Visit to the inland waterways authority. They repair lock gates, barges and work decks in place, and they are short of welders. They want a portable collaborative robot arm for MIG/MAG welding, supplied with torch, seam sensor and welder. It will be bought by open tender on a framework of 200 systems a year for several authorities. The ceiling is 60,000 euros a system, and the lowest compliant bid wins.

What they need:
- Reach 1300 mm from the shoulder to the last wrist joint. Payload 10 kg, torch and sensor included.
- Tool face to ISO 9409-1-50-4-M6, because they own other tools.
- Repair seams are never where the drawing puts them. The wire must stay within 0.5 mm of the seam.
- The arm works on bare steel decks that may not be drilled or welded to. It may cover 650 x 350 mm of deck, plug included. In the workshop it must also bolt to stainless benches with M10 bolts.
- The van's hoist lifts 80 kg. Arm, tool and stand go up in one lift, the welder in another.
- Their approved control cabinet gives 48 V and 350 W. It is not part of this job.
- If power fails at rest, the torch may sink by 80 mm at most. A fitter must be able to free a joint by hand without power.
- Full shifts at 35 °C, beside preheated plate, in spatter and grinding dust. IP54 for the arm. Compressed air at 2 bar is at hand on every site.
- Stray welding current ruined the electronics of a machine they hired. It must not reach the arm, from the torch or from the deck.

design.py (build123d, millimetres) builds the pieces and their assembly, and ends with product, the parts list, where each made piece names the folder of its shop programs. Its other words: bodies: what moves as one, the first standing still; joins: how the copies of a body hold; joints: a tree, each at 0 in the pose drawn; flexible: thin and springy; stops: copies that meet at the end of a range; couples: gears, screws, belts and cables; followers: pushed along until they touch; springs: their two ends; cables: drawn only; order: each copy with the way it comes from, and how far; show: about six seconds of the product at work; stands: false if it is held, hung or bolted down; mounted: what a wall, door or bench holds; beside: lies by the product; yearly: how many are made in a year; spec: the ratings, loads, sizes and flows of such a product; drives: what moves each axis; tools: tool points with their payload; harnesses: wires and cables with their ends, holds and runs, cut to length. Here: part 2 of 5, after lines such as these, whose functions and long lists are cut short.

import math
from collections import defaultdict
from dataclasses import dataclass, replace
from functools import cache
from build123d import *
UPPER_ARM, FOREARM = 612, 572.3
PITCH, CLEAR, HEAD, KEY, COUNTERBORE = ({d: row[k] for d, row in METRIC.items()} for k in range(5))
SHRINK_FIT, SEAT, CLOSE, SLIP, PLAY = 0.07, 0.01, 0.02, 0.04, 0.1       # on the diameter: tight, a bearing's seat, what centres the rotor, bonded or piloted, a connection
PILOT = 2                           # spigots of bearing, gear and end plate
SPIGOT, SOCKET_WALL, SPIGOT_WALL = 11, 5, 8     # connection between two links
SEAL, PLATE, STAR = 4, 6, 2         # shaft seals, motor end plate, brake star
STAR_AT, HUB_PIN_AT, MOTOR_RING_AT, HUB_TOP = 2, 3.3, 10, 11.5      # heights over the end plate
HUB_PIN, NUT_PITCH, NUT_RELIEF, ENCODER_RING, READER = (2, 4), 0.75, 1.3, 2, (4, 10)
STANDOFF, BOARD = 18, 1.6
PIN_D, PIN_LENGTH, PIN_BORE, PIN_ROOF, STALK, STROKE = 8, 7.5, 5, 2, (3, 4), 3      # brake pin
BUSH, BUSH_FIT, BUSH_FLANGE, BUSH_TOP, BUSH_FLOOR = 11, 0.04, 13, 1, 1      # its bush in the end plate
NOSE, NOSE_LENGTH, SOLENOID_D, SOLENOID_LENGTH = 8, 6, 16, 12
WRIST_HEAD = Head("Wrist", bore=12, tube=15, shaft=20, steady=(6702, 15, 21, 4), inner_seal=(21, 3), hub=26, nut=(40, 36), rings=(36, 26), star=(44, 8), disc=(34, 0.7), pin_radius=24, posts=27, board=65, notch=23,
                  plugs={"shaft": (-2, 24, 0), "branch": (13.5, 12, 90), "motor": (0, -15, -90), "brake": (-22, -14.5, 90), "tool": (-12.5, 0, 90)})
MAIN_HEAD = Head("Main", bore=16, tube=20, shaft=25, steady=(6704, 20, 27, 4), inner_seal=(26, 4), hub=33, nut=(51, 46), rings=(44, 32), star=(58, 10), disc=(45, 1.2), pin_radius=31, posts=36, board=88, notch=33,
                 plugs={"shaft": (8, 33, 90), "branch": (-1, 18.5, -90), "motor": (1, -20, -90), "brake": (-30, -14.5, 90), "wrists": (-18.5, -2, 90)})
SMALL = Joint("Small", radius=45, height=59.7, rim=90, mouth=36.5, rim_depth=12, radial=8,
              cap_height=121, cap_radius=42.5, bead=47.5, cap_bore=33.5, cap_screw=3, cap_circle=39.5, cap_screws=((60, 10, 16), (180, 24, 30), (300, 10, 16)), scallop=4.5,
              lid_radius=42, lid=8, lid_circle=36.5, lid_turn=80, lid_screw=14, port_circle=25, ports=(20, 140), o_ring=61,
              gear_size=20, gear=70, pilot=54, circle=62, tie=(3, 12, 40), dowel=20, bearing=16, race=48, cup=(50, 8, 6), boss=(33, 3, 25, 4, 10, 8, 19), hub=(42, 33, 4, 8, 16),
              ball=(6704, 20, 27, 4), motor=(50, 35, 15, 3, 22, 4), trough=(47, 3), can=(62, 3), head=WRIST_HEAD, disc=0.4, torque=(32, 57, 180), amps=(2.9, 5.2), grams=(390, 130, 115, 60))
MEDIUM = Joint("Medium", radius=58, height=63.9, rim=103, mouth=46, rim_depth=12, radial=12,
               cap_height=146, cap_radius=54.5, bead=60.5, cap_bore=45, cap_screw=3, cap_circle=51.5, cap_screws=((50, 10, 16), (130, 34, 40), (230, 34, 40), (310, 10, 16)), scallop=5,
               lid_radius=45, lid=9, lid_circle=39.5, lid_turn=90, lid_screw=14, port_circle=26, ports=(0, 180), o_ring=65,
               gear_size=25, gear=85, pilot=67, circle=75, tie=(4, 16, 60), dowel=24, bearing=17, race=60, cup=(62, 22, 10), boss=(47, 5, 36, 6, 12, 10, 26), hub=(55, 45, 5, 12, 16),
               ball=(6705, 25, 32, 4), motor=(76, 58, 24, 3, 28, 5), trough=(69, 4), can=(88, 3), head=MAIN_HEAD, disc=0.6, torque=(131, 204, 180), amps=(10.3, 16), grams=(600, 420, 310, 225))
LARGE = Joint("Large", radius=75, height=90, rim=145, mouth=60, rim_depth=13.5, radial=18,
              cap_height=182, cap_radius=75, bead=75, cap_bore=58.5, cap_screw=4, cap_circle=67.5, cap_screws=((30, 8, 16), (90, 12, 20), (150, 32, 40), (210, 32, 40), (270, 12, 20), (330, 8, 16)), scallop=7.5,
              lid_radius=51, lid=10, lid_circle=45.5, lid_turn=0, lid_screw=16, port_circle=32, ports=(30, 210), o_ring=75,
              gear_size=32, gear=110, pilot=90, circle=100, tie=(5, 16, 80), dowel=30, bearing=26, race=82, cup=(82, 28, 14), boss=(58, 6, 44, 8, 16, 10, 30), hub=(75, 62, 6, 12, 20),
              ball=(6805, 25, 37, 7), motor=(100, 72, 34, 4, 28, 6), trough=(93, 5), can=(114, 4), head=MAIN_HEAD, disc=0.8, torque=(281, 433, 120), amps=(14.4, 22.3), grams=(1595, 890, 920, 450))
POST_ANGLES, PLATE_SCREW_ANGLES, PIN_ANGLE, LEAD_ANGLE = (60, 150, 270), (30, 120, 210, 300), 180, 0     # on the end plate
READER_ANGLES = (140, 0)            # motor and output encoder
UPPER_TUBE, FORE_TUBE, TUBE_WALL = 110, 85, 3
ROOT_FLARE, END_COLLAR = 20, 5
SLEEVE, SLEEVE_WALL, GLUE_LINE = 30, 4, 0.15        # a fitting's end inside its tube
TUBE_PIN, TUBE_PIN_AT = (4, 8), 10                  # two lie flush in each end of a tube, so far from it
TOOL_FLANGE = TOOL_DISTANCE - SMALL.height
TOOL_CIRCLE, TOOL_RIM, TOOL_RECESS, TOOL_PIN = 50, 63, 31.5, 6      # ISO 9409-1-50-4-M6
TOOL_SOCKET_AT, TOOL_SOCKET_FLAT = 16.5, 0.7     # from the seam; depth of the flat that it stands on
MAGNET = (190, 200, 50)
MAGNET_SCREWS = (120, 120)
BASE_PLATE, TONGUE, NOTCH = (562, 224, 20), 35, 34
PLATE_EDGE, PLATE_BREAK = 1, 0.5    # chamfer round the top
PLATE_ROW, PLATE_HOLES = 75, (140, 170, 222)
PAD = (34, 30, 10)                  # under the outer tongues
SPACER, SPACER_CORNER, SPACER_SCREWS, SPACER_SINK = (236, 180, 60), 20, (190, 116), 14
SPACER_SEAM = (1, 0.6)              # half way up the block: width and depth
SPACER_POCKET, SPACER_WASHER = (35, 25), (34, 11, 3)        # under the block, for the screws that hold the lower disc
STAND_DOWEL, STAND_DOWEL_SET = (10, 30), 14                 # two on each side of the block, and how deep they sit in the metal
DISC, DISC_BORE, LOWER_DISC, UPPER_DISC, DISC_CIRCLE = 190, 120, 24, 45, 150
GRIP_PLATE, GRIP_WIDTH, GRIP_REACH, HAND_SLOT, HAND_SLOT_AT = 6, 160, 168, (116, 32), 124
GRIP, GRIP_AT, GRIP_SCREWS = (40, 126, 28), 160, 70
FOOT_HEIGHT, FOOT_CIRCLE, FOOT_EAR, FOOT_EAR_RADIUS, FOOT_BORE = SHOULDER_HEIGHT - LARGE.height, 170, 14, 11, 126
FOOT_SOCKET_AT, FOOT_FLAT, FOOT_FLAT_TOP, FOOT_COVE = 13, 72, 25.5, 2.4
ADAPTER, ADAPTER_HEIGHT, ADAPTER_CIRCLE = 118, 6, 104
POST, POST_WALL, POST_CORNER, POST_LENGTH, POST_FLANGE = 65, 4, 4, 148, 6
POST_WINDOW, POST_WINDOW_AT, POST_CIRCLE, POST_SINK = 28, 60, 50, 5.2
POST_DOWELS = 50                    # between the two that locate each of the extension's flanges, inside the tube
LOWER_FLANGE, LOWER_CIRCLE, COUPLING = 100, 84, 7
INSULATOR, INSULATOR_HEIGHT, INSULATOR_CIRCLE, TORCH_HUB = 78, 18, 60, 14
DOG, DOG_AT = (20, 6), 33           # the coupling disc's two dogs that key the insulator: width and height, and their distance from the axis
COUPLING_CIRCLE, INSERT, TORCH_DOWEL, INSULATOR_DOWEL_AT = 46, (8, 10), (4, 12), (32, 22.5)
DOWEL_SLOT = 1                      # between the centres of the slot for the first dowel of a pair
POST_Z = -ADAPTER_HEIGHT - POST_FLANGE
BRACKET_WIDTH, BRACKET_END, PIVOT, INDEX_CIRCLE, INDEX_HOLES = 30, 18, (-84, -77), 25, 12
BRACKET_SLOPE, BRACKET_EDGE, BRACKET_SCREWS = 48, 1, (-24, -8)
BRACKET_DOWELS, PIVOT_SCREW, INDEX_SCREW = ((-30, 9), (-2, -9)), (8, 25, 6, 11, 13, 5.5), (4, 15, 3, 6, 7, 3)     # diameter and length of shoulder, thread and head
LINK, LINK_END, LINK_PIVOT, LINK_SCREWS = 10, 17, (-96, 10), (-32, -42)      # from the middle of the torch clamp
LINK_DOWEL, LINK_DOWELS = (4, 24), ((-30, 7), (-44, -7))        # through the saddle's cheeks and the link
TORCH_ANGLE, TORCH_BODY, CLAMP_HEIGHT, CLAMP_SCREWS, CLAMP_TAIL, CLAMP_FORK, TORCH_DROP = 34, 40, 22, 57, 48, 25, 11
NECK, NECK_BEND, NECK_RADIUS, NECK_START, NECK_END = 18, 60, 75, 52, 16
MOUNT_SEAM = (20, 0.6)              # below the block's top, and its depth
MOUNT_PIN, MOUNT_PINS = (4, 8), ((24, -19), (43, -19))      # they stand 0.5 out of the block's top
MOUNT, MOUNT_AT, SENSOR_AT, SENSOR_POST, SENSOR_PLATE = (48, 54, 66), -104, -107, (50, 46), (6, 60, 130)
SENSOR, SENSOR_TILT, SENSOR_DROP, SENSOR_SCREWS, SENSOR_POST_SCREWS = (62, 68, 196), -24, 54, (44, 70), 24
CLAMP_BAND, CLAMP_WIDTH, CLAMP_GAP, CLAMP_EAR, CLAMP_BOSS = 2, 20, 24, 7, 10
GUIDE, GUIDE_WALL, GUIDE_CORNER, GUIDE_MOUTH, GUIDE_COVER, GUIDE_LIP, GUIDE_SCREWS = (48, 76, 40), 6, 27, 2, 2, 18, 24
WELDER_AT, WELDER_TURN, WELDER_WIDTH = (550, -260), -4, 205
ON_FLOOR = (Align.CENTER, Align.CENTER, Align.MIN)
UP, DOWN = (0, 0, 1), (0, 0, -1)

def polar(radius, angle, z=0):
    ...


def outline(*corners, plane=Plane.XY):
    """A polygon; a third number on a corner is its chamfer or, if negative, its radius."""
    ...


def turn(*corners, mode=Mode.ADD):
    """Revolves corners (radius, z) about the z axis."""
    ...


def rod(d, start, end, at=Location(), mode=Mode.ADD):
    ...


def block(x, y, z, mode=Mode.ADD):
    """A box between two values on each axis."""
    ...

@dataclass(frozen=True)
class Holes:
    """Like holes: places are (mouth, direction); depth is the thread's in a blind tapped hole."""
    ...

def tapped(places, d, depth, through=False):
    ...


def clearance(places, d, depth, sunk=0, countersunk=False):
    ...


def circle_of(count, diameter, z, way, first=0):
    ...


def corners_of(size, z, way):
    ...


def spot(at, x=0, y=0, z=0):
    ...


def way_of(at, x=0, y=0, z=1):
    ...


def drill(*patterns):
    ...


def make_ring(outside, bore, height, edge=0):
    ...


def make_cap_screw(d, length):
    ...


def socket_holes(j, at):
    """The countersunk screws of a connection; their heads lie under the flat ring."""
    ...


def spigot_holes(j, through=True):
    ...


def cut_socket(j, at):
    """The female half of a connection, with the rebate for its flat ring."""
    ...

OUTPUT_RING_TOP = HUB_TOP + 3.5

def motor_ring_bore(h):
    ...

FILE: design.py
@cache
def make_brake_nut(h):
    """Run down onto the hub's shoulder with thread-locker and 8 N m, while a fixture holds the shaft by its driving flat, it sets the disc spring.
    The motor's encoder ring is bonded on afterwards; it lies within the hexagon, so that spanner or socket still get the nut off."""
    (outside, flats), seat = h.nut, (motor_ring_bore(h) - SLIP) / 2
    with BuildPart() as nut:
        turn((h.thread / 2, h.nut_seat), (outside / 2, h.nut_seat), (outside / 2, MOTOR_RING_AT, 0.3), (seat, MOTOR_RING_AT), (seat, HUB_TOP, 0.3), (h.thread / 2, HUB_TOP))
        with BuildSketch():
            RegularPolygon(flats / 2, 6, major_radius=False)
        extrude(amount=HUB_TOP, mode=Mode.INTERSECT)
    return nut.part


def make_motor_encoder_ring(h):
    return make_ring(h.rings[0], motor_ring_bore(h), ENCODER_RING)


SET_SCREW, SET_SCREW_AT = (2, 4), HUB_TOP + 2


def output_ring_hole(h):
    return Holes([((h.rings[1] / 2, 0, SET_SCREW_AT), (-1, 0, 0))], SET_SCREW[0], (h.rings[1] - h.tube) / 2 + 0.1, 0.4)


@cache
def make_output_encoder_ring(h):
    """It comes off by its set screw, so that flange and hollow shaft can be drawn."""
    bore, outside = h.tube / 2, h.rings[1] / 2
    with BuildPart() as ring:
        turn((bore, HUB_TOP), (h.tube / 2 + 0.9, HUB_TOP), (h.tube / 2 + 0.9, HUB_TOP + 0.5), (outside, HUB_TOP + 0.5), (outside, OUTPUT_RING_TOP), (bore, OUTPUT_RING_TOP))
        drill(output_ring_hole(h))
    return ring.part


def readers(h):
    """Radius, angle and height of the read heads that hang under the board, each 0.5 over the middle of its ring's track."""
    return [((ring - READER[0]) / 2, angle, STANDOFF - top - 0.5) for ring, angle, top in zip(h.rings, READER_ANGLES, (MOTOR_RING_AT + ENCODER_RING, OUTPUT_RING_TOP))]


@cache
def make_reader(height):
    with BuildPart() as reader:
        Box(*READER, height, align=(Align.CENTER, Align.CENTER, Align.MAX))
    return reader.part


# The brake is drawn released. A spring lifts the pin between the star's spokes; the solenoid's rod only presses on the pin's stalk,
# so the pin has one guide and stays in the joint when the board comes off. With the cap off, the rod's knob releases the brake by hand.
BUSH_LOW = -PLATE - PILOT
SPRING_FITTED = BUSH_TOP - PIN_ROOF - BUSH_LOW - BUSH_FLOOR
SPRING_WIRE, SPRING_OUTSIDE, SPRING_COILS, SPRING_FREE = 0.45, 4.6, 6, 11       # 1.7 N on the set pin, 4.2 N on the released one
ROD, ARMATURE, ARMATURE_AT, KNOB = 3, (7, 6), 2, (8, 2)


@cache
def make_brake_bush():
    outside = (BUSH + BUSH_FIT) / 2
    with BuildPart() as bush:
        turn((1, BUSH_LOW), (outside, BUSH_LOW, 0.4), (outside, 0), (BUSH_FLANGE / 2, 0), (BUSH_FLANGE / 2, BUSH_TOP, 0.2), (PIN_D / 2, BUSH_TOP, 0.2), (PIN_D / 2, BUSH_LOW + BUSH_FLOOR), (1, BUSH_LOW + BUSH_FLOOR))
    return bush.part


@cache
def make_brake_pin():
    """The edge that meets the star is left sharp, so that a spoke can't cam the pin back."""
    body, low, roof, tip = (PIN_D - SLIP) / 2, BUSH_TOP - PIN_LENGTH, BUSH_TOP - PIN_ROOF, BUSH_TOP + STALK[1]
    with BuildPart() as pin:
        turn((0, roof), (PIN_BORE / 2, roof), (PIN_BORE / 2, low), (body, low, 0.3), (body, BUSH_TOP), (STALK[0] / 2, BUSH_TOP), (STALK[0] / 2, tip, 0.2), (0, tip))
    return pin.part


@cache
def make_solenoid():
    """z = 0 lies on the board."""
    bore, room, high = (ROD + PLAY) / 2, (ARMATURE[0] + PLAY) / 2, ARMATURE_AT + ARMATURE[1] + STROKE
    with BuildPart() as coil:
        turn((bore, -NOSE_LENGTH), (NOSE / 2, -NOSE_LENGTH), (NOSE / 2, 0), (SOLENOID_D / 2, 0), (SOLENOID_D / 2, SOLENOID_LENGTH, 0.5), (bore, SOLENOID_LENGTH),
             (bore, high), (room, high), (room, ARMATURE_AT), (bore, ARMATURE_AT))
    return coil.part


@cache
def make_plunger():
    knob = SOLENOID_LENGTH + 0.3
    with BuildPart() as plunger:
        rod(ROD, BUSH_TOP + STALK[1] - STANDOFF - BOARD, knob)
        rod(ARMATURE[0], ARMATURE_AT, ARMATURE_AT + ARMATURE[1])
        rod(KNOB[0], knob, knob + KNOB[1])
    return plunger.part


def make_brake_spring():
    return make_ring(SPRING_OUTSIDE, SPRING_OUTSIDE - 2 * SPRING_WIRE, SPRING_FITTED)


MAIN_BUNDLE, WRIST_BUNDLE, TOOL_BUNDLE = 4.5, 2.8, 3.2        # across
GROMMET_LIP, CLIP_SKIN, CLIP_LENGTH = 1.5, 1.2, 8
EDGE_CLIP_AT, TIE_AT, TIE_SLOT = (27.5, 10), (27, 16), 2.5  # where the wires from the branch are held on a wrist's and a main board


def cable_hole(h):
    return h.bore + 2


@cache
def make_grommet(h, bundle):
    """Grips the wires on the joint's axis; z = 0 lies on the board."""
    plug, lip = cable_hole(h) / 2 + 0.03, cable_hole(h) / 2 + GROMMET_LIP
    with BuildPart() as grommet:
        turn((bundle / 2, -BOARD - 1, 0.8), (plug, -BOARD - 1, 0.8), (plug, 0), (lip, 0), (lip, GROMMET_LIP, 0.5), (bundle / 2, GROMMET_LIP, 0.8))
    return grommet.part


@cache
def make_edge_clip():
    """Drawn where it sits on a wrist's board."""
    (x, y), edge = EDGE_CLIP_AT, WRIST_HEAD.notch
    with BuildPart() as clip:
        block((edge - 4, x), (y - 2.5, y + 2.5), (-1, BOARD + 1))
        rod(WRIST_BUNDLE + 2 * CLIP_SKIN, -1, BOARD + 1, Pos(x, y))
        rod(WRIST_BUNDLE, -1, BOARD + 1, Pos(x, y), Mode.SUBTRACT)
        block((edge - 4, edge), (y - 2.5, y + 2.5), (0, BOARD), Mode.SUBTRACT)
    return clip.part


def board_holes(h):
    """Middle and diameter of each."""
    tie = [((TIE_AT[0], TIE_AT[1] + side * (MAIN_BUNDLE + TIE_SLOT) / 2), TIE_SLOT) for side in (1, -1)] * (h is MAIN_HEAD)
    return [((0, 0), cable_hole(h)), (polar(h.pin_radius, PIN_ANGLE)[:2], NOSE + 0.2), *[(polar(h.posts, a)[:2], 3.2) for a in POST_ANGLES], *tie]


def peg_holes(h):
    """For the pegs of the lying Micro-Fit sockets."""
    pegs = {"motor": 4.32} if h is WRIST_HEAD else {"shaft": -5.82, "branch": 5.82}
    return [((h.plugs[name][0] + ahead, h.plugs[name][1]), 3) for name, ahead in pegs.items()]


@cache
def make_drive_board(h):
    with BuildPart() as board:
        with BuildSketch():
            Circle(h.board / 2)
            with Locations((h.notch, 0)):
                Rectangle(h.board, h.board, align=(Align.MIN, Align.CENTER), mode=Mode.SUBTRACT)
            for at, d in board_holes(h) + peg_holes(h):
                with Locations(at):
                    Circle(d / 2, mode=Mode.SUBTRACT)
        extrude(amount=BOARD)
    return board.part


# ================================================================ tubes, foot and tool flange
def tube_length(span, root, end):
    return span - root.reach - end.reach - ROOT_FLARE - END_COLLAR


def tube_pin_holes(radius, wall, *heights):
    return Holes([(polar(radius, a, z), polar(-1, a)) for z in heights for a in (0, 180)], TUBE_PIN[0], wall + 0.3, reamed=True)


def tube_holes(tube, length):
    return tube_pin_holes(tube / 2, TUBE_WALL, TUBE_PIN_AT, length - TUBE_PIN_AT)


UPPER_LENGTH, FORE_LENGTH = tube_length(UPPER_ARM, LARGE, MEDIUM), tube_length(FOREARM, MEDIUM, SMALL)


@cache
def make_tube(tube, length):
    with BuildPart() as pipe:
        add(make_ring(tube, tube - 2 * TUBE_WALL, length))
        drill(tube_holes(tube, length))
    return pipe.part


def sleeve_bore(tube):
    return tube / 2 - TUBE_WALL - GLUE_LINE - SLEEVE_WALL


def sleeve_holes(tube, flared):
    return tube_pin_holes(sleeve_bore(tube) + SLEEVE_WALL, SLEEVE_WALL, (ROOT_FLARE if flared else END_COLLAR) + TUBE_PIN_AT)


@cache
def make_tube_end(j, tube, flared):
    """Its spigot enters a housing of size j. Finished and anodised first, both ends are bonded into their tube with epoxy, in a jig that holds the spigots in line, and pinned.
    The gears' peak torques shear the bond with under 2 MPa."""
    spigot, hollow, bore = j.socket - PLAY / 2, j.socket - SPIGOT_WALL, sleeve_bore(tube)
    top = ROOT_FLARE if flared else END_COLLAR
    skin = [(j.branch, 3, -2), (tube / 2, top - 4, -6), (tube / 2, top)] if flared else [(j.branch, top, 1.5)]
    room = [(bore, top - 8), (hollow, -1)] if flared else [(bore, top + 7), (hollow, top + 4.5)]
    with BuildPart() as end:
        turn((hollow, -SPIGOT, 0.5), (spigot, -SPIGOT, 0.6), (spigot, 0), (j.branch, 0), *skin, (bore + SLEEVE_WALL, top), (bore + SLEEVE_WALL, top + SLEEVE, 1), (bore, top + SLEEVE, 0.5), *room)
        drill(spigot_holes(j), sleeve_holes(tube, flared))
    return end.part


@cache
def make_cable_clip(bundle):
    """Its pad lies on z = 0, and the wires run along x."""
    outside = bundle / 2 + CLIP_SKIN
    with BuildPart() as clip:
        with BuildSketch(Plane.YZ):
            Rectangle(2 * outside, outside, align=(Align.CENTER, Align.MIN))
            with Locations((0, outside)):
                Circle(outside)
                Circle(bundle / 2, mode=Mode.SUBTRACT)
        extrude(amount=CLIP_LENGTH / 2, both=True)
    return clip.part


FOOT_TOP = Pos(0, 0, FOOT_HEIGHT)
FOOT_PORT = Pos(0, -FOOT_FLAT, FOOT_SOCKET_AT) * Rot(90, 0, 0)


def foot_pins(z, way):
    return [(polar(FOOT_CIRCLE / 2 - 15.5, a, z), way) for a in (0, 180)]


def foot_holes():
    return [Holes(circle_of(4, FOOT_CIRCLE, FOOT_EAR, DOWN, 45), 8.5, FOOT_EAR), Holes(foot_pins(0, UP), 8, 9, through=False, reamed=True),
            socket_holes(LARGE, FOOT_TOP), Holes([(spot(FOOT_PORT), (0, 1, 0))], 16, FOOT_FLAT - FOOT_BORE / 2 + 2, 1.5)]


def foot_ears():
    with BuildSketch() as ears:
        Circle(LARGE.branch)
        with PolarLocations(0, 4, 45):
            add(outline((0, -FOOT_EAR_RADIUS), (FOOT_CIRCLE / 2, -FOOT_EAR_RADIUS), (FOOT_CIRCLE / 2, FOOT_EAR_RADIUS), (0, FOOT_EAR_RADIUS)))
        with PolarLocations(FOOT_CIRCLE / 2, 4, 45):
            Circle(FOOT_EAR_RADIUS)
        fillet([v for v in ears.vertices() if abs(math.hypot(v.X, v.Y) - LARGE.branch) < 0.01 and abs(v.Y) > 1], 11)
    return ears.sketch


@cache
def make_foot():
    """Four M8 bolts on a 170 circle, two 8 mm pins."""
    with BuildPart() as foot:
        turn((0, 0), (DISC, 0), (DISC, FOOT_EAR), (LARGE.branch, FOOT_EAR, -FOOT_COVE), (LARGE.branch, FOOT_HEIGHT), (0, FOOT_HEIGHT))
        extrude(foot_ears(), amount=FOOT_HEIGHT, mode=Mode.INTERSECT)
        rod(FOOT_BORE, 0, FOOT_HEIGHT, mode=Mode.SUBTRACT)
        block((-30, 30), (-90, -FOOT_FLAT), (0, FOOT_FLAT_TOP), Mode.SUBTRACT)
        cut_socket(LARGE, FOOT_TOP)
        drill(*foot_holes())
    return foot.part


TOOL_PORT = Pos(0, SMALL.branch - TOOL_SOCKET_FLAT, -TOOL_SOCKET_AT) * Rot(-90, 0, 0)
TOOL_ROOM, TOOL_FLOOR, TOOL_SOCKET_DEPTH, BASE_SOCKET_DEPTH = 32, 22, 13, 12


def tool_flange_holes():
    return [tapped(circle_of(4, TOOL_CIRCLE, -TOOL_FLANGE, UP, 45), 6, TOOL_FLANGE - TOOL_FLOOR, through=True), Holes([((0, TOOL_CIRCLE / 2, -TOOL_FLANGE), UP)], TOOL_PIN, 7, through=False, reamed=True),
            socket_holes(SMALL, Location()), Holes([(spot(TOOL_PORT), (0, -1, 0))], 8, SMALL.branch - TOOL_ROOM + 1, 0.5)]


@cache
def make_tool_flange():
    """ISO 9409-1-50-4-M6; z = 0 is the seam."""
    face = -TOOL_FLANGE
    with BuildPart() as flange:
        turn((0, face + 6.2), (TOOL_RECESS / 2, face + 6.2), (TOOL_RECESS / 2, face, 0.5), (TOOL_RIM / 2, face, 0.5), (TOOL_RIM / 2, face + 3), (SMALL.branch - 5, face + 3, 1), (SMALL.branch - 5, -22),
             (SMALL.branch, -22, 0.8), (SMALL.branch, 0), (TOOL_ROOM, 0), (TOOL_ROOM, -TOOL_FLOOR, -0.4), (0, -TOOL_FLOOR))
        cut_socket(SMALL, Location())
        block((-20, 20), (SMALL.branch - TOOL_SOCKET_FLAT, SMALL.radius), (face, 0), Mode.SUBTRACT)
        drill(*tool_flange_holes())
    return flange.part


@cache
def make_tool_socket():
    with BuildPart() as socket:
        turn((0, -TOOL_SOCKET_DEPTH), (4, -TOOL_SOCKET_DEPTH), (4, 0), (5, 0), (5, 3), (4, 3), (4, 9), (3, 9), (3, 4), (0, 4))
    return socket.part


@cache
def make_base_socket():
    with BuildPart() as socket:
        turn((0, -BASE_SOCKET_DEPTH), (8, -BASE_SOCKET_DEPTH), (8, 0), (12, 0), (12, 3), (9, 3), (9, 14), (0, 14))
    return socket.part


PLUG_LENGTH = 98


@cache
def make_base_plug():
    with BuildPart() as plug:
        turn((9, 3), (12.5, 3, 1), (12.5, 34), (11.5, 38), (10.5, 70), (12.5, 72), (12, PLUG_LENGTH - 8), (6, PLUG_LENGTH), (0, PLUG_LENGTH), (0, 14), (9, 14))
        block((-7, 7), (9.5, 16), (8, 34))
        block((-4, 4), (16, 19), (12, 28))
        for angle in range(0, 360, 45):     # grip of the gland nut
            rod(4, 71, PLUG_LENGTH - 8, Pos(polar(13.3, angle + 22.5)), Mode.SUBTRACT)
    return plug.part


# ================================================================ stand
def magnet_holes():
    return [tapped(corners_of(MAGNET_SCREWS, MAGNET[2], DOWN), 8, 16, through=True)]


@cache
def make_magnet():
    """On clean steel it holds 1900 N m against tipping and 290 against turning. The base's brake slips at 200, and on this stand the controller keeps the base's drive to 95.
    It is switched on before the arm is unfolded."""
    with BuildPart() as magnet:
        Box(*MAGNET, align=ON_FLOOR)
        chamfer(magnet.edges().filter_by(Axis.Z), 4)
        rod(16, 0, 12, Pos(-MAGNET[0] / 2 + 22, -MAGNET[1] / 2, 12) * Rot(90, 0, 0))       # switching spindle
        drill(*magnet_holes())
    return magnet.part


def base_plate_outline():
    length, width, _ = BASE_PLATE
    gap = (width - 3 * TONGUE) / 2
    with BuildSketch() as plate:
        Rectangle(length, width)
        with GridLocations(length, gap + TONGUE, 2, 2):
            Rectangle(2 * NOTCH, gap, mode=Mode.SUBTRACT)
        fillet(plate.vertices(), 6)
    return plate.sketch


def pad_places():
    return corners_of((BASE_PLATE[0] - PAD[0] - 6, BASE_PLATE[1] - TONGUE), 0, UP)


def stand_dowel_holes(apart, z, way, length=STAND_DOWEL_SET):
    """The dowels carry the base's torque through the spacer block, whatever the laminate does to the screws' preload."""
    return Holes(circle_of(2, apart, z, way), STAND_DOWEL[0], length + 1, through=False, reamed=True)


def base_plate_holes():
    top = BASE_PLATE[2]
    return [clearance(corners_of(MAGNET_SCREWS, top, DOWN), 8, top, sunk=9), tapped(corners_of(SPACER_SCREWS, top, DOWN), 10, top, through=True),
            clearance([p for x in PLATE_HOLES[:2] for p in corners_of((2 * x, 2 * PLATE_ROW), top, DOWN)], 10, top, sunk=11),
            tapped(corners_of((2 * PLATE_HOLES[2], 2 * PLATE_ROW), top, DOWN), 10, top, through=True), tapped(pad_places(), 6, 12),
            Holes(circle_of(2, SPACER_SCREWS[0], top, DOWN), STAND_DOWEL[0], top, reamed=True)]


def spare_plate_holes():
    """They stay open, for bolting the plate down and for fixtures."""
    return base_plate_holes()[2:4]


@cache
def make_base_plate():
    with BuildPart() as plate:
        extrude(base_plate_outline(), amount=BASE_PLATE[2])
        chamfer(plate.faces().sort_by(Axis.Z)[-1].edges(), PLATE_EDGE)
        chamfer(plate.faces().sort_by(Axis.Z)[0].edges(), PLATE_BREAK)
        drill(*base_plate_holes())
        spare = [Vector(x, y) for holes in spare_plate_holes() for (x, y, _), _ in holes.places]
        rims = [e for face in (0, -1) for wire in plate.faces().sort_by(Axis.Z)[face].inner_wires() for e in wire.edges()]
        chamfer([e for e in rims if Vector(e.arc_center.X, e.arc_center.Y) in spare], PLATE_BREAK)
    return plate.part


def pad_hole():
    return clearance([((0, 0, -PAD[2]), UP)], 6, PAD[2], countersunk=True)


@cache
def make_pad():
    with BuildPart() as pad:
        with BuildSketch():
            RectangleRounded(*PAD[:2], 4)
        extrude(amount=-PAD[2])
        drill(pad_hole())
    return pad.part


def spacer_holes():
    """The laminate has no threads: its eight screws bear on washers and go into metal, with 20 N m. Those of the lower disc come from below, and end 12 clear of the plate."""
    top, dowel = SPACER[2], STAND_DOWEL[1] - STAND_DOWEL_SET
    return [Holes(corners_of(SPACER_SCREWS, top, DOWN), CLEAR[10], top, counterbore=(28, SPACER_SINK)), stand_dowel_holes(DISC_CIRCLE, top, DOWN, dowel),
            Holes(circle_of(4, DISC_CIRCLE, 0, UP, 45), CLEAR[10], top, counterbore=SPACER_POCKET), stand_dowel_holes(SPACER_SCREWS[0], 0, UP, dowel)]


@cache
def make_spacer():
    """Keeps the welding current's return off the arm."""
    with BuildPart() as spacer:
        with BuildSketch():
            RectangleRounded(*SPACER[:2], SPACER_CORNER)
        extrude(amount=SPACER[2])
        chamfer(spacer.faces().sort_by(Axis.Z)[-1].edges(), 3)
        with BuildSketch(Plane.XY.offset(SPACER[2] / 2)):
            Rectangle(*SPACER[:2])
            RectangleRounded(*[size - 2 * SPACER_SEAM[1] for size in SPACER[:2]], SPACER_CORNER - SPACER_SEAM[1], mode=Mode.SUBTRACT)
        extrude(amount=SPACER_SEAM[0] / 2, both=True, mode=Mode.SUBTRACT)
        drill(*spacer_holes())
    return spacer.part


def lower_disc_holes():
    return [tapped(circle_of(4, DISC_CIRCLE, 0, UP, 45), 10, LOWER_DISC, through=True), tapped(circle_of(4, DISC_CIRCLE, 0, UP, 22.5), 8, LOWER_DISC, through=True), stand_dowel_holes(DISC_CIRCLE, 0, UP)]


@cache
def make_lower_disc():
    with BuildPart() as disc:
        turn((DISC_BORE / 2, 0, 0.5), (DISC / 2, 0, 1), (DISC / 2, LOWER_DISC, 1.5), (DISC_BORE / 2 + 3, LOWER_DISC, 0.5), (DISC_BORE / 2 + 3, LOWER_DISC - 4), (DISC_BORE / 2, LOWER_DISC - 4))
        drill(*lower_disc_holes())
    return disc.part


def upper_disc_holes():
    return [clearance(circle_of(4, DISC_CIRCLE, UPPER_DISC, DOWN, 22.5), 8, UPPER_DISC, sunk=20), tapped(circle_of(4, FOOT_CIRCLE, UPPER_DISC, DOWN, 45), 8, 18),
            Holes(foot_pins(UPPER_DISC, DOWN), 8, 11, through=False, reamed=True)]


@cache
def make_upper_disc():
    spigot = DISC_BORE / 2 + 3 - SLIP / 2
    with BuildPart() as disc:
        turn((DISC_BORE / 2 - 2, -3, 0.5), (spigot, -3, 0.5), (spigot, 0), (DISC / 2, 0, 1.5), (DISC / 2, UPPER_DISC, 1), (DISC_BORE / 2 - 2, UPPER_DISC, 0.5))
        drill(*upper_disc_holes())
    return disc.part


def grip_places(z, way):
    return [((-GRIP_AT + 2, y * GRIP_SCREWS / 2, z), way) for y in (1, -1)]


def grip_plate_holes():
    spare = [((-x, y * (GRIP_WIDTH / 2 - 8), GRIP_PLATE), DOWN) for x in (70, 108) for y in (1, -1)]
    return [tapped(grip_places(GRIP_PLATE, DOWN), 5, GRIP_PLATE, through=True), tapped(spare, 5, GRIP_PLATE, through=True)]


@cache
def make_grip_plate():
    with BuildPart() as plate:
        with BuildSketch():
            add(outline((0, GRIP_WIDTH / 2), (-GRIP_REACH, GRIP_WIDTH / 2, -16), (-GRIP_REACH, -GRIP_WIDTH / 2, -16), (0, -GRIP_WIDTH / 2)))
            Circle(DISC / 2 + 1)
            with Locations((0, GRIP_WIDTH / 2 + 25), (0, -GRIP_WIDTH / 2 - 25)):
                Rectangle(DISC, 50, mode=Mode.SUBTRACT)
            with Locations((-HAND_SLOT_AT, 0)):
                RectangleRounded(HAND_SLOT[1], HAND_SLOT[0], 13, mode=Mode.SUBTRACT)
            with PolarLocations(FOOT_CIRCLE / 2, 4, 45):
                Circle(CLEAR[8] / 2, mode=Mode.SUBTRACT)
            with Locations(*[at[:2] for at, _ in foot_pins(0, UP)]):
                Circle(4.25, mode=Mode.SUBTRACT)
        extrude(amount=GRIP_PLATE)
        drill(*grip_plate_holes())
    return plate.part


def grip_holes():
    return Holes(grip_places((GRIP_PLATE - GRIP[2]) / 2, UP), CLEAR[5], GRIP[2] / 2, counterbore=(COUNTERBORE[5], 6))


@cache
def make_grip():
    """Slides onto the grip plate's end; drawn where it sits on the plate."""
    with BuildPart() as grip:
        with Locations((-GRIP_AT, 0, GRIP_PLATE / 2)):
            Box(*GRIP)
        fillet(grip.edges(), 12)
        block((-GRIP_REACH - 0.3, 0), (-GRIP_WIDTH, GRIP_WIDTH), (0, GRIP_PLATE + 0.4), Mode.SUBTRACT)
        drill(grip_holes())
    return grip.part

# ================================================================ tool extension, torch holder and sensor mount
UPPER_DOWELS, LOWER_DOWELS = ([polar(POST_DOWELS / 2, first + a)[:2] for a in (0, 180)] for first in (0, 45))       # pressed into the extension's flanges


def dowel_slot(d, first, second):
    """The second dowel of a pair locates a piece in a hole. The first only clocks it, in a slot that points at the second, so their distance may stray."""
    (x, y), (u, v) = first, second
    with BuildSketch() as slot, Locations((x, y)):
        SlotCenterToCenter(DOWEL_SLOT, d + CLOSE, rotation=math.degrees(math.atan2(v - y, u - x)))
    return slot.sketch


def post_dowel_holes(places, z, way, depth):
    return Holes([((x, y, z), way) for x, y in places], TORCH_DOWEL[0], depth, reamed=True)


def adapter_slot():
    return dowel_slot(TORCH_DOWEL[0], *UPPER_DOWELS)


def adapter_holes():
    return [clearance(circle_of(4, TOOL_CIRCLE, -ADAPTER_HEIGHT, UP, 45), 6, ADAPTER_HEIGHT, countersunk=True), Holes([((0, TOOL_CIRCLE / 2, -ADAPTER_HEIGHT), UP)], TOOL_PIN, ADAPTER_HEIGHT, reamed=True),
            clearance(circle_of(4, ADAPTER_CIRCLE, -ADAPTER_HEIGHT, UP, 45), 5, ADAPTER_HEIGHT), post_dowel_holes(UPPER_DOWELS[1:], -ADAPTER_HEIGHT, UP, ADAPTER_HEIGHT)]


@cache
def make_tool_adapter():
    pilot = (TOOL_RECESS - SLIP) / 2
    with BuildPart() as adapter:
        turn((10, -ADAPTER_HEIGHT), (ADAPTER / 2, -ADAPTER_HEIGHT, 0.4), (ADAPTER / 2, 0, 0.8), (pilot, 0), (pilot, 4, 0.5), (10, 4))
        extrude(adapter_slot(), amount=-ADAPTER_HEIGHT, mode=Mode.SUBTRACT)
        drill(*adapter_holes())
    return adapter.part


def upper_flange_holes():
    """Welding softens the flange, so it has no threads: the screws pass through into nuts, on washers, with 4 N m. The welds run along the tube's flats, and stop 8 short of its corners and the nuts."""
    return [clearance(circle_of(4, ADAPTER_CIRCLE, POST_FLANGE, DOWN, 45), 5, POST_FLANGE), post_dowel_holes(UPPER_DOWELS, POST_FLANGE, DOWN, POST_FLANGE)]


def lower_flange_holes():
    return [clearance(circle_of(4, LOWER_CIRCLE, POST_FLANGE, DOWN), 5, POST_FLANGE), post_dowel_holes(LOWER_DOWELS, 0, UP, POST_FLANGE)]


@cache
def make_post_flange(upper):
    with BuildPart() as flange:
        with BuildSketch():
            Circle((ADAPTER - 2 if upper else LOWER_FLANGE) / 2)
            Circle(20, mode=Mode.SUBTRACT)
        extrude(amount=POST_FLANGE)
        drill(*(upper_flange_holes() if upper else lower_flange_holes()))
    return flange.part


ROSETTE = polar(POST_CIRCLE / 2, 45)[0]
MOUNT_SCREWS = [(y, POST_Z - POST_WINDOW_AT - z) for z in (ROSETTE, 3 * ROSETTE) for y in (ROSETTE, -ROSETTE)]


def post_faces():
    """A frame on each side of the extension's tube, at its window."""
    return [Rot(0, 0, a) * Pos(POST / 2, 0, -POST_WINDOW_AT) * Rot(90, 0, 0) * Rot(0, 90, 0) for a in (0, 90, 180, 270)]


def post_holes():
    rosette = [(spot(face, *polar(POST_CIRCLE / 2, a)), way_of(face, z=-1)) for face in post_faces() for a in (0, 45, 135, 180, 225, 315)]
    threads = tapped(rosette + [((POST / 2, y, z - POST_Z), (-1, 0, 0)) for y, z in MOUNT_SCREWS[2:]], 4, POST_WALL, through=True)
    return [replace(threads, countersink=POST_SINK), Holes([(spot(face), way_of(face, z=-1)) for face in post_faces()], POST_WINDOW, POST_WALL)]


@cache
def make_post():
    with BuildPart() as post:
        with BuildSketch():
            RectangleRounded(POST, POST, POST_CORNER)
            Rectangle(POST - 2 * POST_WALL, POST - 2 * POST_WALL, mode=Mode.SUBTRACT)
        extrude(amount=-POST_LENGTH)
        drill(*post_holes())
    return post.part


def coupling_holes():
    return [tapped(circle_of(4, LOWER_CIRCLE, COUPLING, DOWN), 5, COUPLING, through=True), clearance(circle_of(4, COUPLING_CIRCLE, COUPLING, DOWN), 5, COUPLING, countersunk=True),
            post_dowel_holes(LOWER_DOWELS[1:], COUPLING, DOWN, COUPLING)]


def coupling_slot():
    return dowel_slot(TORCH_DOWEL[0], *LOWER_DOWELS)


def dogs(width, start):
    """Two opposite bars that reach out from that distance."""
    with BuildSketch() as bars:
        with PolarLocations(start, 2, 90):
            RectangleRounded(20, width, 3.2, align=(Align.MIN, Align.CENTER))
    return bars.sketch


@cache
def make_coupling():
    with BuildPart() as disc:
        with BuildSketch():
            add(dogs(DOG[0] - SLIP, DOG_AT))
            Circle(INSULATOR / 2, mode=Mode.INTERSECT)
        extrude(amount=-DOG[1])
        turn((0, -3), (15 - SLIP, -3), (15 - SLIP, 0), (LOWER_FLANGE / 2 - 1, 0, 0.5), (LOWER_FLANGE / 2 - 1, COUPLING, 0.5), (0, COUPLING))
        extrude(coupling_slot(), amount=COUPLING, mode=Mode.SUBTRACT)
        drill(*coupling_holes())
    return disc.part


def torch_dowel_holes(places, z, way):
    return Holes([((x, y, z), way) for x, y, *_ in places], TORCH_DOWEL[0], TORCH_DOWEL[1] / 2 + 1, through=False, reamed=True)


def insulator_holes():
    inserts = [Holes(places, INSERT[0], INSERT[1] + 0.5, 1, through=False) for places in (circle_of(4, COUPLING_CIRCLE, INSULATOR_HEIGHT, DOWN), circle_of(4, INSULATOR_CIRCLE, 0, UP, 45))]
    return [*inserts, torch_dowel_holes([polar(*INSULATOR_DOWEL_AT)], 0, UP)]


@cache
def make_insulator():
    """No metal passes right through it, so the welding current can't reach the arm."""
    with BuildPart() as disc:
        turn((15, 0, 0.5), (INSULATOR / 2, 0, 0.5), (INSULATOR / 2, INSULATOR_HEIGHT, 0.5), (15, INSULATOR_HEIGHT, 0.5))
        extrude(Pos(0, 0, INSULATOR_HEIGHT) * dogs(DOG[0], DOG_AT - 1), amount=-DOG[1] - 0.3, mode=Mode.SUBTRACT)
        drill(*insulator_holes())
    return disc.part


def torch_hub_holes():
    return [clearance(circle_of(4, INSULATOR_CIRCLE, 0, UP, 45), 5, TORCH_HUB, sunk=7), torch_dowel_holes(BRACKET_DOWELS, 0, UP), torch_dowel_holes([polar(*INSULATOR_DOWEL_AT)], TORCH_HUB, DOWN),
            *[clearance([((x, 0, top), DOWN)], 6, top, sunk=top - 7) for x, top in zip(BRACKET_SCREWS, (TORCH_HUB, TORCH_HUB + 3))]]


@cache
def make_torch_hub():
    with BuildPart() as hub:
        turn((0, 0), (INSULATOR / 2 - 1, 0, 0.8), (INSULATOR / 2 - 1, TORCH_HUB, 0.5), (15 - SLIP, TORCH_HUB), (15 - SLIP, TORCH_HUB + 3, 0.5), (0, TORCH_HUB + 3))
        drill(*torch_hub_holes())
    return hub.part


def bracket_holes():
    x, z = PIVOT
    front = -BRACKET_WIDTH / 2
    index = [((x + u, front, z + v), (0, 1, 0)) for u, v, _ in (polar(INDEX_CIRCLE / 2, 360 * k / INDEX_HOLES - TORCH_ANGLE) for k in range(INDEX_HOLES))]
    return [tapped([((x, 0, 0), DOWN) for x in BRACKET_SCREWS], 6, 11), torch_dowel_holes(BRACKET_DOWELS[1:], 0, DOWN),
            Holes([((x, front, z), (0, 1, 0))], PIVOT_SCREW[0], BRACKET_WIDTH, reamed=True), Holes(index, INDEX_SCREW[0], BRACKET_WIDTH, reamed=True)]


def bracket_slot():
    return dowel_slot(TORCH_DOWEL[0], *BRACKET_DOWELS)


BRACKET_ARM = Pos(PIVOT[0], 0, PIVOT[1]) * Rot(0, -BRACKET_SLOPE, 0)


@cache
def make_torch_bracket():
    with BuildPart() as bracket:
        with BuildSketch(Plane.XZ):
            with Locations(Pos(*PIVOT) * Rot(0, 0, BRACKET_SLOPE) * Pos(75, 0)):
                SlotCenterToCenter(150, 2 * BRACKET_END)
            with Locations((3, 0)):
                Rectangle(200, 200, align=Align.MAX, mode=Mode.INTERSECT)
        extrude(amount=BRACKET_WIDTH / 2, both=True)
        chamfer([e for side in bracket.faces().filter_by(Axis.Y) for e in side.edges()], BRACKET_EDGE)
        with Locations(BRACKET_ARM):
            Box(2 * LINK_END + 8, LINK + 0.1, 3 * BRACKET_END, mode=Mode.SUBTRACT)
        extrude(bracket_slot(), amount=-bracket_holes()[1].depth, mode=Mode.SUBTRACT)
        drill(*bracket_holes())
    return bracket.part


def link_dowel_holes(places, width):
    """The dowels hold the torch's angle; the screws only clamp."""
    return Holes([((x, width / 2, z), (0, -1, 0)) for x, z in places], LINK_DOWEL[0], width, reamed=True)


def link_slot():
    return Plane.XZ * dowel_slot(LINK_DOWEL[0], *LINK_DOWELS)


def link_holes():
    """The index pin comes from behind, through a hole of the bracket, and is screwed into the link."""
    (x, z), back, way = LINK_PIVOT, LINK / 2, (0, -1, 0)
    index, fitted = x - INDEX_CIRCLE / 2, INDEX_SCREW[1] - (BRACKET_WIDTH - LINK) / 2 + 0.7
    return [Holes([((x, back, z), way)], PIVOT_SCREW[0], LINK, reamed=True), Holes([((index, back, z), way)], INDEX_SCREW[0], fitted, through=False, reamed=True),
            tapped([((index, back - fitted, z), way)], INDEX_SCREW[2], LINK - fitted, through=True), clearance([((x, back, 0), way) for x in LINK_SCREWS], 5, LINK), link_dowel_holes(LINK_DOWELS[1:], LINK)]


@cache
def make_torch_link():
    """Drawn in the torch clamp's frame."""
    half, end = CLAMP_HEIGHT / 2, -TORCH_BODY / 2 - 6
    with BuildPart() as link:
        with BuildSketch(Plane.XZ) as sketch:
            with Locations(Pos(*LINK_PIVOT) * Rot(0, 0, -15) * Pos(17, 0)):
                SlotCenterToCenter(34, 2 * LINK_END)
            with Locations((end, -half)):
                Rectangle(36, CLAMP_HEIGHT, align=(Align.MAX, Align.MIN))
            fillet([v for v in sketch.vertices() if abs(abs(v.Y) - half) < 0.01 and v.X < end - 1], 6)
        extrude(amount=LINK / 2, both=True)
        extrude(link_slot(), amount=LINK / 2, both=True, mode=Mode.SUBTRACT)
        drill(*link_holes())
    return link.part


def saddle_holes():
    cheek = (CLAMP_FORK - LINK) / 2
    return [tapped([((-0.5, y * CLAMP_SCREWS / 2, 0), (-1, 0, 0)) for y in (1, -1)], 5, 13.5, through=True),
            clearance([((x, -CLAMP_FORK / 2, 0), (0, 1, 0)) for x in LINK_SCREWS], 5, cheek + 1), tapped([((x, LINK / 2 + 0.05, 0), (0, 1, 0)) for x in LINK_SCREWS], 5, cheek, through=True),
            link_dowel_holes(LINK_DOWELS, CLAMP_FORK)]


@cache
def make_torch_saddle():
    ear, back = CLAMP_SCREWS / 2 + 6, -TORCH_BODY / 2 - 5.5
    half = [(-0.5, ear, 1), (-14, ear, -2), (-14, 21, -3.5), (back, CLAMP_FORK / 2, -4), (-CLAMP_TAIL, CLAMP_FORK / 2, 1)]
    with BuildPart() as saddle:
        extrude(outline(*half, *[(x, -y, r) for x, y, r in half[::-1]]), amount=CLAMP_HEIGHT / 2, both=True)
        rod(TORCH_BODY, -CLAMP_HEIGHT, CLAMP_HEIGHT, mode=Mode.SUBTRACT)
        with BuildSketch(), Locations((back + 2.5, 0)):
            RectangleRounded(40, LINK + 0.1, 3.2, align=(Align.MAX, Align.CENTER))
        extrude(amount=CLAMP_HEIGHT, both=True, mode=Mode.SUBTRACT)
        drill(*saddle_holes())
    return saddle.part


def clamp_cap_holes():
    return [clearance([((11, y * CLAMP_SCREWS / 2, 0), (-1, 0, 0)) for y in (1, -1)], 5, 10.5)]


@cache
def make_torch_clamp_cap():
    ear = CLAMP_SCREWS / 2 + 6
    with BuildPart() as cap:
        with BuildSketch() as sketch:
            Circle(TORCH_BODY / 2 + 3.5)
            Rectangle(22, 2 * ear)
            fillet([v for v in sketch.vertices() if abs(v.Y) < ear - 1], 3.5)
            fillet([v for v in sketch.vertices() if abs(v.Y) > ear - 1], 2)
            split(bisect_by=Plane.YZ.offset(0.5))
            Circle(TORCH_BODY / 2, mode=Mode.SUBTRACT)
        extrude(amount=CLAMP_HEIGHT / 2, both=True)
        drill(*clamp_cap_holes())
    return cap.part


# The torch is drawn about its body's axis; neck and diffuser screw in, the nozzle is pushed on.
NECK_TIP = Pos(-NECK_RADIUS, 0, -NECK_START) * Rot(0, NECK_BEND, 0) * Pos(NECK_RADIUS, 0, -NECK_END) * Rot(180, 0, 0)
TORCH_COLLAR_AT, TORCH_TOP, DIFFUSER, NOZZLE, NECK_PLUG = 88, 150, 35, 56, 14


def neck_lock_places(x):
    return [((x, y, -42), (1, 0, 0)) for y in (-11, 11)]


@cache
def make_torch_body():
    r = TORCH_BODY / 2
    ribs = [p for z in range(110, 146, 12) for p in ((r - 1, z), (r + 2, z + 3), (r + 2, z + 6), (r - 1, z + 9))]
    with BuildPart() as body:
        turn((0, -NECK_START), (14, -NECK_START, 2), (r, -30), (r, TORCH_COLLAR_AT + 10), (r - 2, 102), *ribs, (r - 1, TORCH_TOP), (0, TORCH_TOP))
        extrude(outline((-18, -NECK_START), (17, -NECK_START, 4), (27, -15, 2), (-18, -15), plane=Plane.XZ), amount=17, both=True)
        extrude(outline((-40, 30, 3), (-12, 30), (-12, 76), (-40, 68, 3), plane=Plane.XZ), amount=16, both=True)
        with Locations((-29, 0, 50)), GridLocations(8, 32, 2, 2):      # grooves
            Box(1.2, 1.6, 60, mode=Mode.SUBTRACT)
        rod(NECK_PLUG, -NECK_START, 14 - NECK_START, mode=Mode.SUBTRACT)
        drill(tapped(neck_lock_places(-18), 4, 7))
    return body.part


@cache
def make_neck_lock():
    with BuildPart() as lock:
        extrude(outline((-38, -47, 1), (-30, -NECK_START), (-20.1, -NECK_START), (-20.1, -16), (-38, -16, 2), plane=Plane.XZ), amount=17, both=True)
        block((-20.1, -18), (-17, 17), (-NECK_START, -38))
        for side in (1, -1):        # pivot screw and pin hole
            pivot, pin = (Pos(x, side * 17, z) * Rot(-90 * side, 0, 0) for x, z in ((-28, -23), (-26, -44)))
            rod(7, -2, 0, pivot, Mode.SUBTRACT)
            add(pivot * Pos(0, 0, -2) * make_cap_screw(3, 6))
            rod(3, -3, 0, pin, Mode.SUBTRACT)
        drill(clearance(neck_lock_places(-38), 4, 20, sunk=5))
    return lock.part


def make_torch_collar():
    return make_ring(TORCH_BODY + 10, TORCH_BODY, 10, 1)


@cache
def make_torch_neck():
    with BuildPart() as neck:
        with BuildLine(Plane.XZ) as path:
            bend = JernArc((0, -NECK_START), (0, -1), NECK_RADIUS, -NECK_BEND)
            Line(bend @ 1, bend @ 1 + (bend % 1) * NECK_END)
        with BuildSketch(Plane.XY.offset(-NECK_START)):
            Circle(NECK / 2)
            Circle(4, mode=Mode.SUBTRACT)       # wire liner and gas
        sweep(path=path.wire())
        for at in (Pos(0, 0, -NECK_START), NECK_TIP):
            rod(NECK_PLUG, 0, 12, at)
            rod(8, 0, 12, at, Mode.SUBTRACT)
    return neck.part


@cache
def make_diffuser():
    with BuildPart() as diffuser:
        turn((4, 13), (NECK_PLUG / 2, 13), (NECK_PLUG / 2, 0), (10, 0, 0.6), (10, DIFFUSER), (7.5, DIFFUSER), (7.5, DIFFUSER + 12), (5, DIFFUSER + 12), (5, DIFFUSER + 26), (3, DIFFUSER + 26), (3, DIFFUSER + 10), (4, DIFFUSER + 10))
        for angle in range(9, 360, 18):     # flutes
            rod(1.6, 2, DIFFUSER - 6, Pos(polar(10.3, angle)), Mode.SUBTRACT)
        turn((9.3, DIFFUSER - 6), (11, DIFFUSER - 6), (11, DIFFUSER - 5), (9.3, DIFFUSER - 5), mode=Mode.SUBTRACT)
    return diffuser.part


@cache
def make_contact_tip():
    with BuildPart() as tip:
        turn((0.55, DIFFUSER + 18), (3, DIFFUSER + 18), (3, DIFFUSER + 26), (4, DIFFUSER + 26), (4, DIFFUSER + NOZZLE - 8), (2, DIFFUSER + NOZZLE - 1), (0.55, DIFFUSER + NOZZLE - 1))
    return tip.part


@cache
def make_nozzle():
    end = DIFFUSER + NOZZLE
    with BuildPart() as nozzle:
        turn((7.5, DIFFUSER), (10, DIFFUSER), (10, end - 22), (10.4, end - 22), (10.4, end - 15), (9, end), (7, end), (7.5, end - 20))
        rod(3, 9, 26, Pos(0, 0, end - 18) * Rot(0, -105, 0))
    return nozzle.part


def mount_holes():
    face, tilt = POST / 2 + MOUNT[0], Pos(0, 0, SENSOR_AT) * Rot(SENSOR_TILT, 0, 0)
    return [clearance([((face, y, z), (-1, 0, 0)) for y, z in MOUNT_SCREWS], 4, MOUNT[0], sunk=MOUNT[0] - 21),
            tapped([(spot(tilt, face, 0, k * SENSOR_POST_SCREWS / 2), (-1, 0, 0)) for k in (1, -1)], 6, 14),
            tapped([((POST / 2 + x, 6, MOUNT_AT + MOUNT[2] / 2), DOWN) for x in (20, 41)], 5, 9),
            Holes([((POST / 2 + x, y, MOUNT_AT + MOUNT[2] / 2), DOWN) for x, y in MOUNT_PINS], MOUNT_PIN[0], MOUNT_PIN[1], through=False, reamed=True)]


@cache
def make_sensor_mount():
    """Drawn in the tool's frame."""
    with BuildPart() as mount:
        with Locations((POST / 2 + MOUNT[0] / 2, 0, MOUNT_AT)):
            Box(*MOUNT)
        chamfer(mount.edges().filter_by(Axis.X), 3)
        y, z, depth = -MOUNT[1] / 2, MOUNT_AT + MOUNT[2] / 2 - MOUNT_SEAM[0], MOUNT_SEAM[1]
        extrude(outline((y + depth, z), (y - depth, z + 2 * depth), (y - depth, z - 2 * depth), plane=Plane.YZ), amount=POST + MOUNT[0], mode=Mode.SUBTRACT)
        drill(*mount_holes())
    return mount.part


def sensor_post_holes():
    return [clearance(circle_of(2, SENSOR_POST_SCREWS, SENSOR_POST[1], DOWN, 90), 6, SENSOR_POST[1])]


@cache
def make_sensor_post():
    d, length = SENSOR_POST
    with BuildPart() as post:
        turn((0, 0), (d / 2, 0, 0.5), (d / 2, 22, 1), (d / 2 - 4, 22), (d / 2 - 4, length, 0.5), (0, length))
        drill(*sensor_post_holes())
    return post.part


# Plate and sensor: z points away from the extension, y along the sensor.
def sensor_plate_holes():
    return [clearance(circle_of(2, SENSOR_POST_SCREWS, SENSOR_PLATE[0], DOWN, 90), 6, SENSOR_PLATE[0], countersunk=True), clearance(corners_of(SENSOR_SCREWS, SENSOR_PLATE[0], DOWN), 5, SENSOR_PLATE[0])]


@cache
def make_sensor_plate():
    with BuildPart() as plate:
        with BuildSketch():
            RectangleRounded(*SENSOR_PLATE[1:], 4)
        extrude(amount=SENSOR_PLATE[0])
        drill(*sensor_plate_holes())
    return plate.part


SENSOR_TOP, SENSOR_END = SENSOR[2] / 2 - SENSOR_DROP, -SENSOR[2] / 2 - SENSOR_DROP
SENSOR_PORTS = ((-SENSOR[1] / 2, SENSOR_TOP - 24, SENSOR[0] / 2), (0, SENSOR_TOP, SENSOR[0] - 16))


def sensor_holes():
    return tapped(corners_of(SENSOR_SCREWS, 0, UP), 5, 8)


@cache
def make_sensor():
    high, wide, _ = SENSOR
    with BuildPart() as sensor:
        block((-wide / 2, wide / 2), (SENSOR_END, SENSOR_TOP), (0, high))
        fillet(sensor.edges().filter_by(Axis.Y), 5)
        for start, thick, out in ((0, 2, 2), (2, 1, 1), (3, 2, 2)):     # rim, gasket and end cover
            corners = ((-wide / 2 - out, 1 - out), (wide / 2 + out, 1 - out), (wide / 2 + out, high + 2 + out), (-wide / 2 - out, high + 2 + out))
            extrude(outline(*[(*corner, -4 - out) for corner in corners], plane=Plane.XZ.offset(start - SENSOR_END)), amount=thick)
        for y in (SENSOR_END + 14, SENSOR_END + 52):        # bosses of the lid's screws
            rod(10, -wide / 2 - 1, -wide / 2 + 12, Pos(0, y, high) * Rot(0, 90, 0))
            rod(7, -wide / 2 - 1, -wide / 2 + 3, Pos(0, y, high) * Rot(0, 90, 0), Mode.SUBTRACT)
            add(Pos(-wide / 2 + 3, y, high) * Rot(0, -90, 0) * make_cap_screw(3, 6))
        for x in (-wide / 2, wide / 2):     # seam of the side cover
            block((x - 0.6, x + 0.6), (SENSOR_END, SENSOR_TOP), (9, 10), Mode.SUBTRACT)
        x, y, z = SENSOR_PORTS[0]
        block((x - 3, x), (y - 20, y + 18), (z - 15, z + 15))
        block((x - 3, x + 10), (y - 6, y + 6), (z - 7, z + 7), Mode.SUBTRACT)      # RJ45
        for along in (-14, 13):
            add(Pos(x - 3, y + along, z) * Rot(0, -90, 0) * make_cap_screw(3, 6))
        rod(12, 0, 8, Pos(SENSOR_PORTS[1]) * Rot(-90, 0, 0))
        block((-22, 22), (SENSOR_END - 5, SENSOR_END - 3), (10, high - 10), Mode.SUBTRACT)
        drill(sensor_holes())
    return sensor.part


@cache
def make_sensor_window():
    with BuildPart() as window:
        block((-22, 22), (SENSOR_END - 5, SENSOR_END - 3), (10, SENSOR[0] - 10))
    return window.part


@cache
def make_sensor_shutter():
    """The spatter shutter's cylinder and hinge, on the sensor's side."""
    along = Pos(-14, SENSOR_END, -14) * Rot(-90, 0, 0)
    with BuildPart() as shutter:
        rod(19, 42, 66, along)
        rod(14, 22, 42, along)
        rod(6, 6, 22, along)
        block((-26, -2), (SENSOR_END + 62, SENSOR_END + 70), (-32, 0))
        extrude(outline((SENSOR_END - 9, -4, -3), (SENSOR_END - 6, -22, -5), (SENSOR_END + 12, -20, -4), (SENSOR_END + 12, -1.1), (SENSOR_END - 5, -1.1), plane=Plane.YZ.offset(-30)), amount=32)
    return shutter.part


# ================================================================ cable guides
def clamp_bolts(tube, x):
    return [((x, y * (tube / 2 + CLAMP_EAR), 0), (-1, 0, 0)) for y in (1, -1)]


def clamp_boss_hole(tube):
    return tapped([((tube / 2 + CLAMP_BAND + CLAMP_BOSS, 0, 0), (-1, 0, 0))], 6, CLAMP_BOSS, through=True)


@cache
def make_clamp_half(tube, boss):
    outside, ear = tube / 2 + CLAMP_BAND, tube / 2 + CLAMP_EAR
    with BuildPart() as half:
        with BuildSketch():
            Circle(outside)
            split(bisect_by=Plane.YZ.offset(CLAMP_GAP / 2))
        extrude(amount=CLAMP_WIDTH / 2, both=True)
        with BuildSketch(Plane.YZ.offset(CLAMP_GAP / 2)):
            RectangleRounded(2 * ear + 14, CLAMP_WIDTH, 7)
        extrude(amount=CLAMP_BAND)
        if boss:
            rod(20, tube / 2 - 2, outside + CLAMP_BOSS, Rot(0, 90, 0))
            drill(clamp_boss_hole(tube))
        rod(tube, -CLAMP_WIDTH, CLAMP_WIDTH, mode=Mode.SUBTRACT)
        drill(clearance(clamp_bolts(tube, CLAMP_GAP / 2 + CLAMP_BAND), 6, CLAMP_BAND))
    return half.part


GUIDE_SEAT = (GUIDE_WALL + GUIDE[0]) / 2


def guide_places(y):
    return [((GUIDE[0] - 9, side * y, z * GUIDE_SCREWS / 2), (0, -side, 0)) for side in (1, -1) for z in (1, -1)]


def guide_holes():
    return [clearance([((GUIDE_WALL, 0, 0), (-1, 0, 0))], 6, GUIDE_WALL, countersunk=True), tapped(guide_places(GUIDE[1] / 2), 4, GUIDE_WALL, through=True)]


def guide_room():
    """64 by 42 under the cover: the hose package slides in it with 2 mm to spare all round, and the sensor's lines beside it."""
    half, corner = GUIDE[1] / 2 - GUIDE_WALL, GUIDE_CORNER - GUIDE_WALL
    return outline((GUIDE_WALL, -half, -corner), (GUIDE[0] + 10, -half), (GUIDE[0] + 10, half), (GUIDE_WALL, half, -corner))


@cache
def make_guide():
    deep, wide, long = GUIDE
    with BuildPart() as guide:
        extrude(outline((0, -wide / 2, -GUIDE_CORNER), (deep, -wide / 2, -3), (deep, wide / 2, -3), (0, wide / 2, -GUIDE_CORNER)), amount=long / 2, both=True)
        extrude(guide_room(), amount=long, both=True, mode=Mode.SUBTRACT)
        for end in (1, -1):     # mouths
            extrude(Pos(0, 0, end * (long / 2 - GUIDE_MOUTH)) * guide_room(), amount=GUIDE_MOUTH + 1, dir=(0, 0, end), taper=-45, mode=Mode.SUBTRACT)
        drill(*guide_holes())
    return guide.part


GUIDE_BEND, GUIDE_WINDOW, GUIDE_SPARE = 2, 7, ((18, -14), (14, 13), (-16, -2))


@cache
def make_guide_cover():
    deep, wide, long = GUIDE
    lip, out = deep + GUIDE_COVER - GUIDE_LIP, wide / 2 + GUIDE_COVER
    with BuildPart() as cover:
        extrude(outline((lip, -out), (deep + GUIDE_COVER, -out, -GUIDE_BEND - GUIDE_COVER), (deep + GUIDE_COVER, out, -GUIDE_BEND - GUIDE_COVER), (lip, out),
                        (lip, wide / 2), (deep, wide / 2, -GUIDE_BEND), (deep, -wide / 2, -GUIDE_BEND), (lip, -wide / 2)), amount=long / 2, both=True)
        with Locations((deep - 9, 0, 0)):
            Box(GUIDE_WINDOW, 2 * wide, GUIDE_WINDOW, mode=Mode.SUBTRACT)
        drill(clearance(guide_places(out), 4, GUIDE_COVER), Holes([((deep + GUIDE_COVER, y, z), (-1, 0, 0)) for y, z in GUIDE_SPARE], 4, GUIDE_COVER))
    return cover.part


FERRITE, BASE_CABLE = (26, 28, 40), 8


@cache
def make_ferrite():
    with BuildPart() as ferrite:
        Box(*FERRITE)
        fillet(ferrite.edges().filter_by(Axis.Z), 3)
        rod(BASE_CABLE, -FERRITE[2], FERRITE[2], mode=Mode.SUBTRACT)
        with GridLocations(0, FERRITE[1], 1, 2):        # seam between the halves
            Box(0.8, 1.6, FERRITE[2], mode=Mode.SUBTRACT)
        with Locations(*[(3, FERRITE[1] / 2, z) for z in (-10, 10)]):       # latches
            Box(3, 3, 9, mode=Mode.SUBTRACT)
    return ferrite.part


# ================================================================ welder: x runs from the front of the near door to the back, y across
WELDER_SIDE = ((-66, 0), (318, 0), (330, 200), (328, 470), (296, 540), (232, 540), (215, 532), (62, 532), (50, 541), (0, 541), (-100, 416), (-102, 370), (-94, 200), (-98, 130))
WELDER_PLAN = ((-106, 44), (-70, 10), (-14, 3), (305, 3), (332, 30))        # the near half
WELDER_SECTION = ((3, 0), (3, 478), (14, 518), (42, 541))
WELDER_DOOR = ((-5, 211), (-6, 398), (15, 472), (303, 472), (297, 207), (27, 198))
WELDER_PANEL = ((-8, 6), (-12, 153), (23, 174), (27, 192), (291, 196), (294, 14))
WELDER_WINDOW, WELDER_LATCH = ((24, 319), (25, 383), (166, 417), (144, 358)), ((30, 202), (70, 229), (148, 228), (152, 205))
DOOR_SCREWS, PANEL_SCREWS = ((4, 222), (26, 462), (292, 462), (286, 218)), ((2, 16), (-2, 146), (281, 186), (284, 24))
WELDER_FACE = Pos(-50, WELDER_WIDTH / 2, 478.5) * Rot(0, -math.degrees(math.atan2(125, 100)), 0)
DISPLAY, DISPLAY_AT, KNOBS, BEZEL, BUTTONS = (84, 80), 8, (-58, 28), 4, (8, 18, 4)       # buttons: diameter, pitch, count on each side
DOOR_CREASE, DOOR_HINGES, TOP_SCREWS, HANDLE_COLLARS = ((110, 436), (280, 456), (280, 444)), (34, 268), (22, 262), (82, 96)
EURO_PORT, EARTH_PORT = (Pos(-84, y, z) * Rot(0, -90, 0) for y, z in ((68, 226), (138, 196)))
CONTROL_PORT, WATER_PORTS = Pos(-84, 176, 246) * Rot(0, -90, 0), [Pos(-52, y, 80) * Rot(0, -90, 0) for y in (62, 92)]
SOCKET_THREAD = 36


def across(corners, start, end, mode=Mode.ADD):
    return extrude(outline(*corners, plane=Plane.XZ.offset(-end)), amount=end - start, mode=mode)


def panel_places(screws, y, way=1):
    return [((x, y, z), (0, way, 0)) for x, z in screws]


def welder_holes():
    return [tapped(panel_places(DOOR_SCREWS + PANEL_SCREWS, 3) + panel_places(DOOR_SCREWS[1:3] + PANEL_SCREWS[::3], WELDER_WIDTH - 3, -1), 4, 8),
            Holes([(spot(port), (1, 0, 0)) for port in (EURO_PORT, EARTH_PORT)], SOCKET_THREAD, 12, 1.5)]
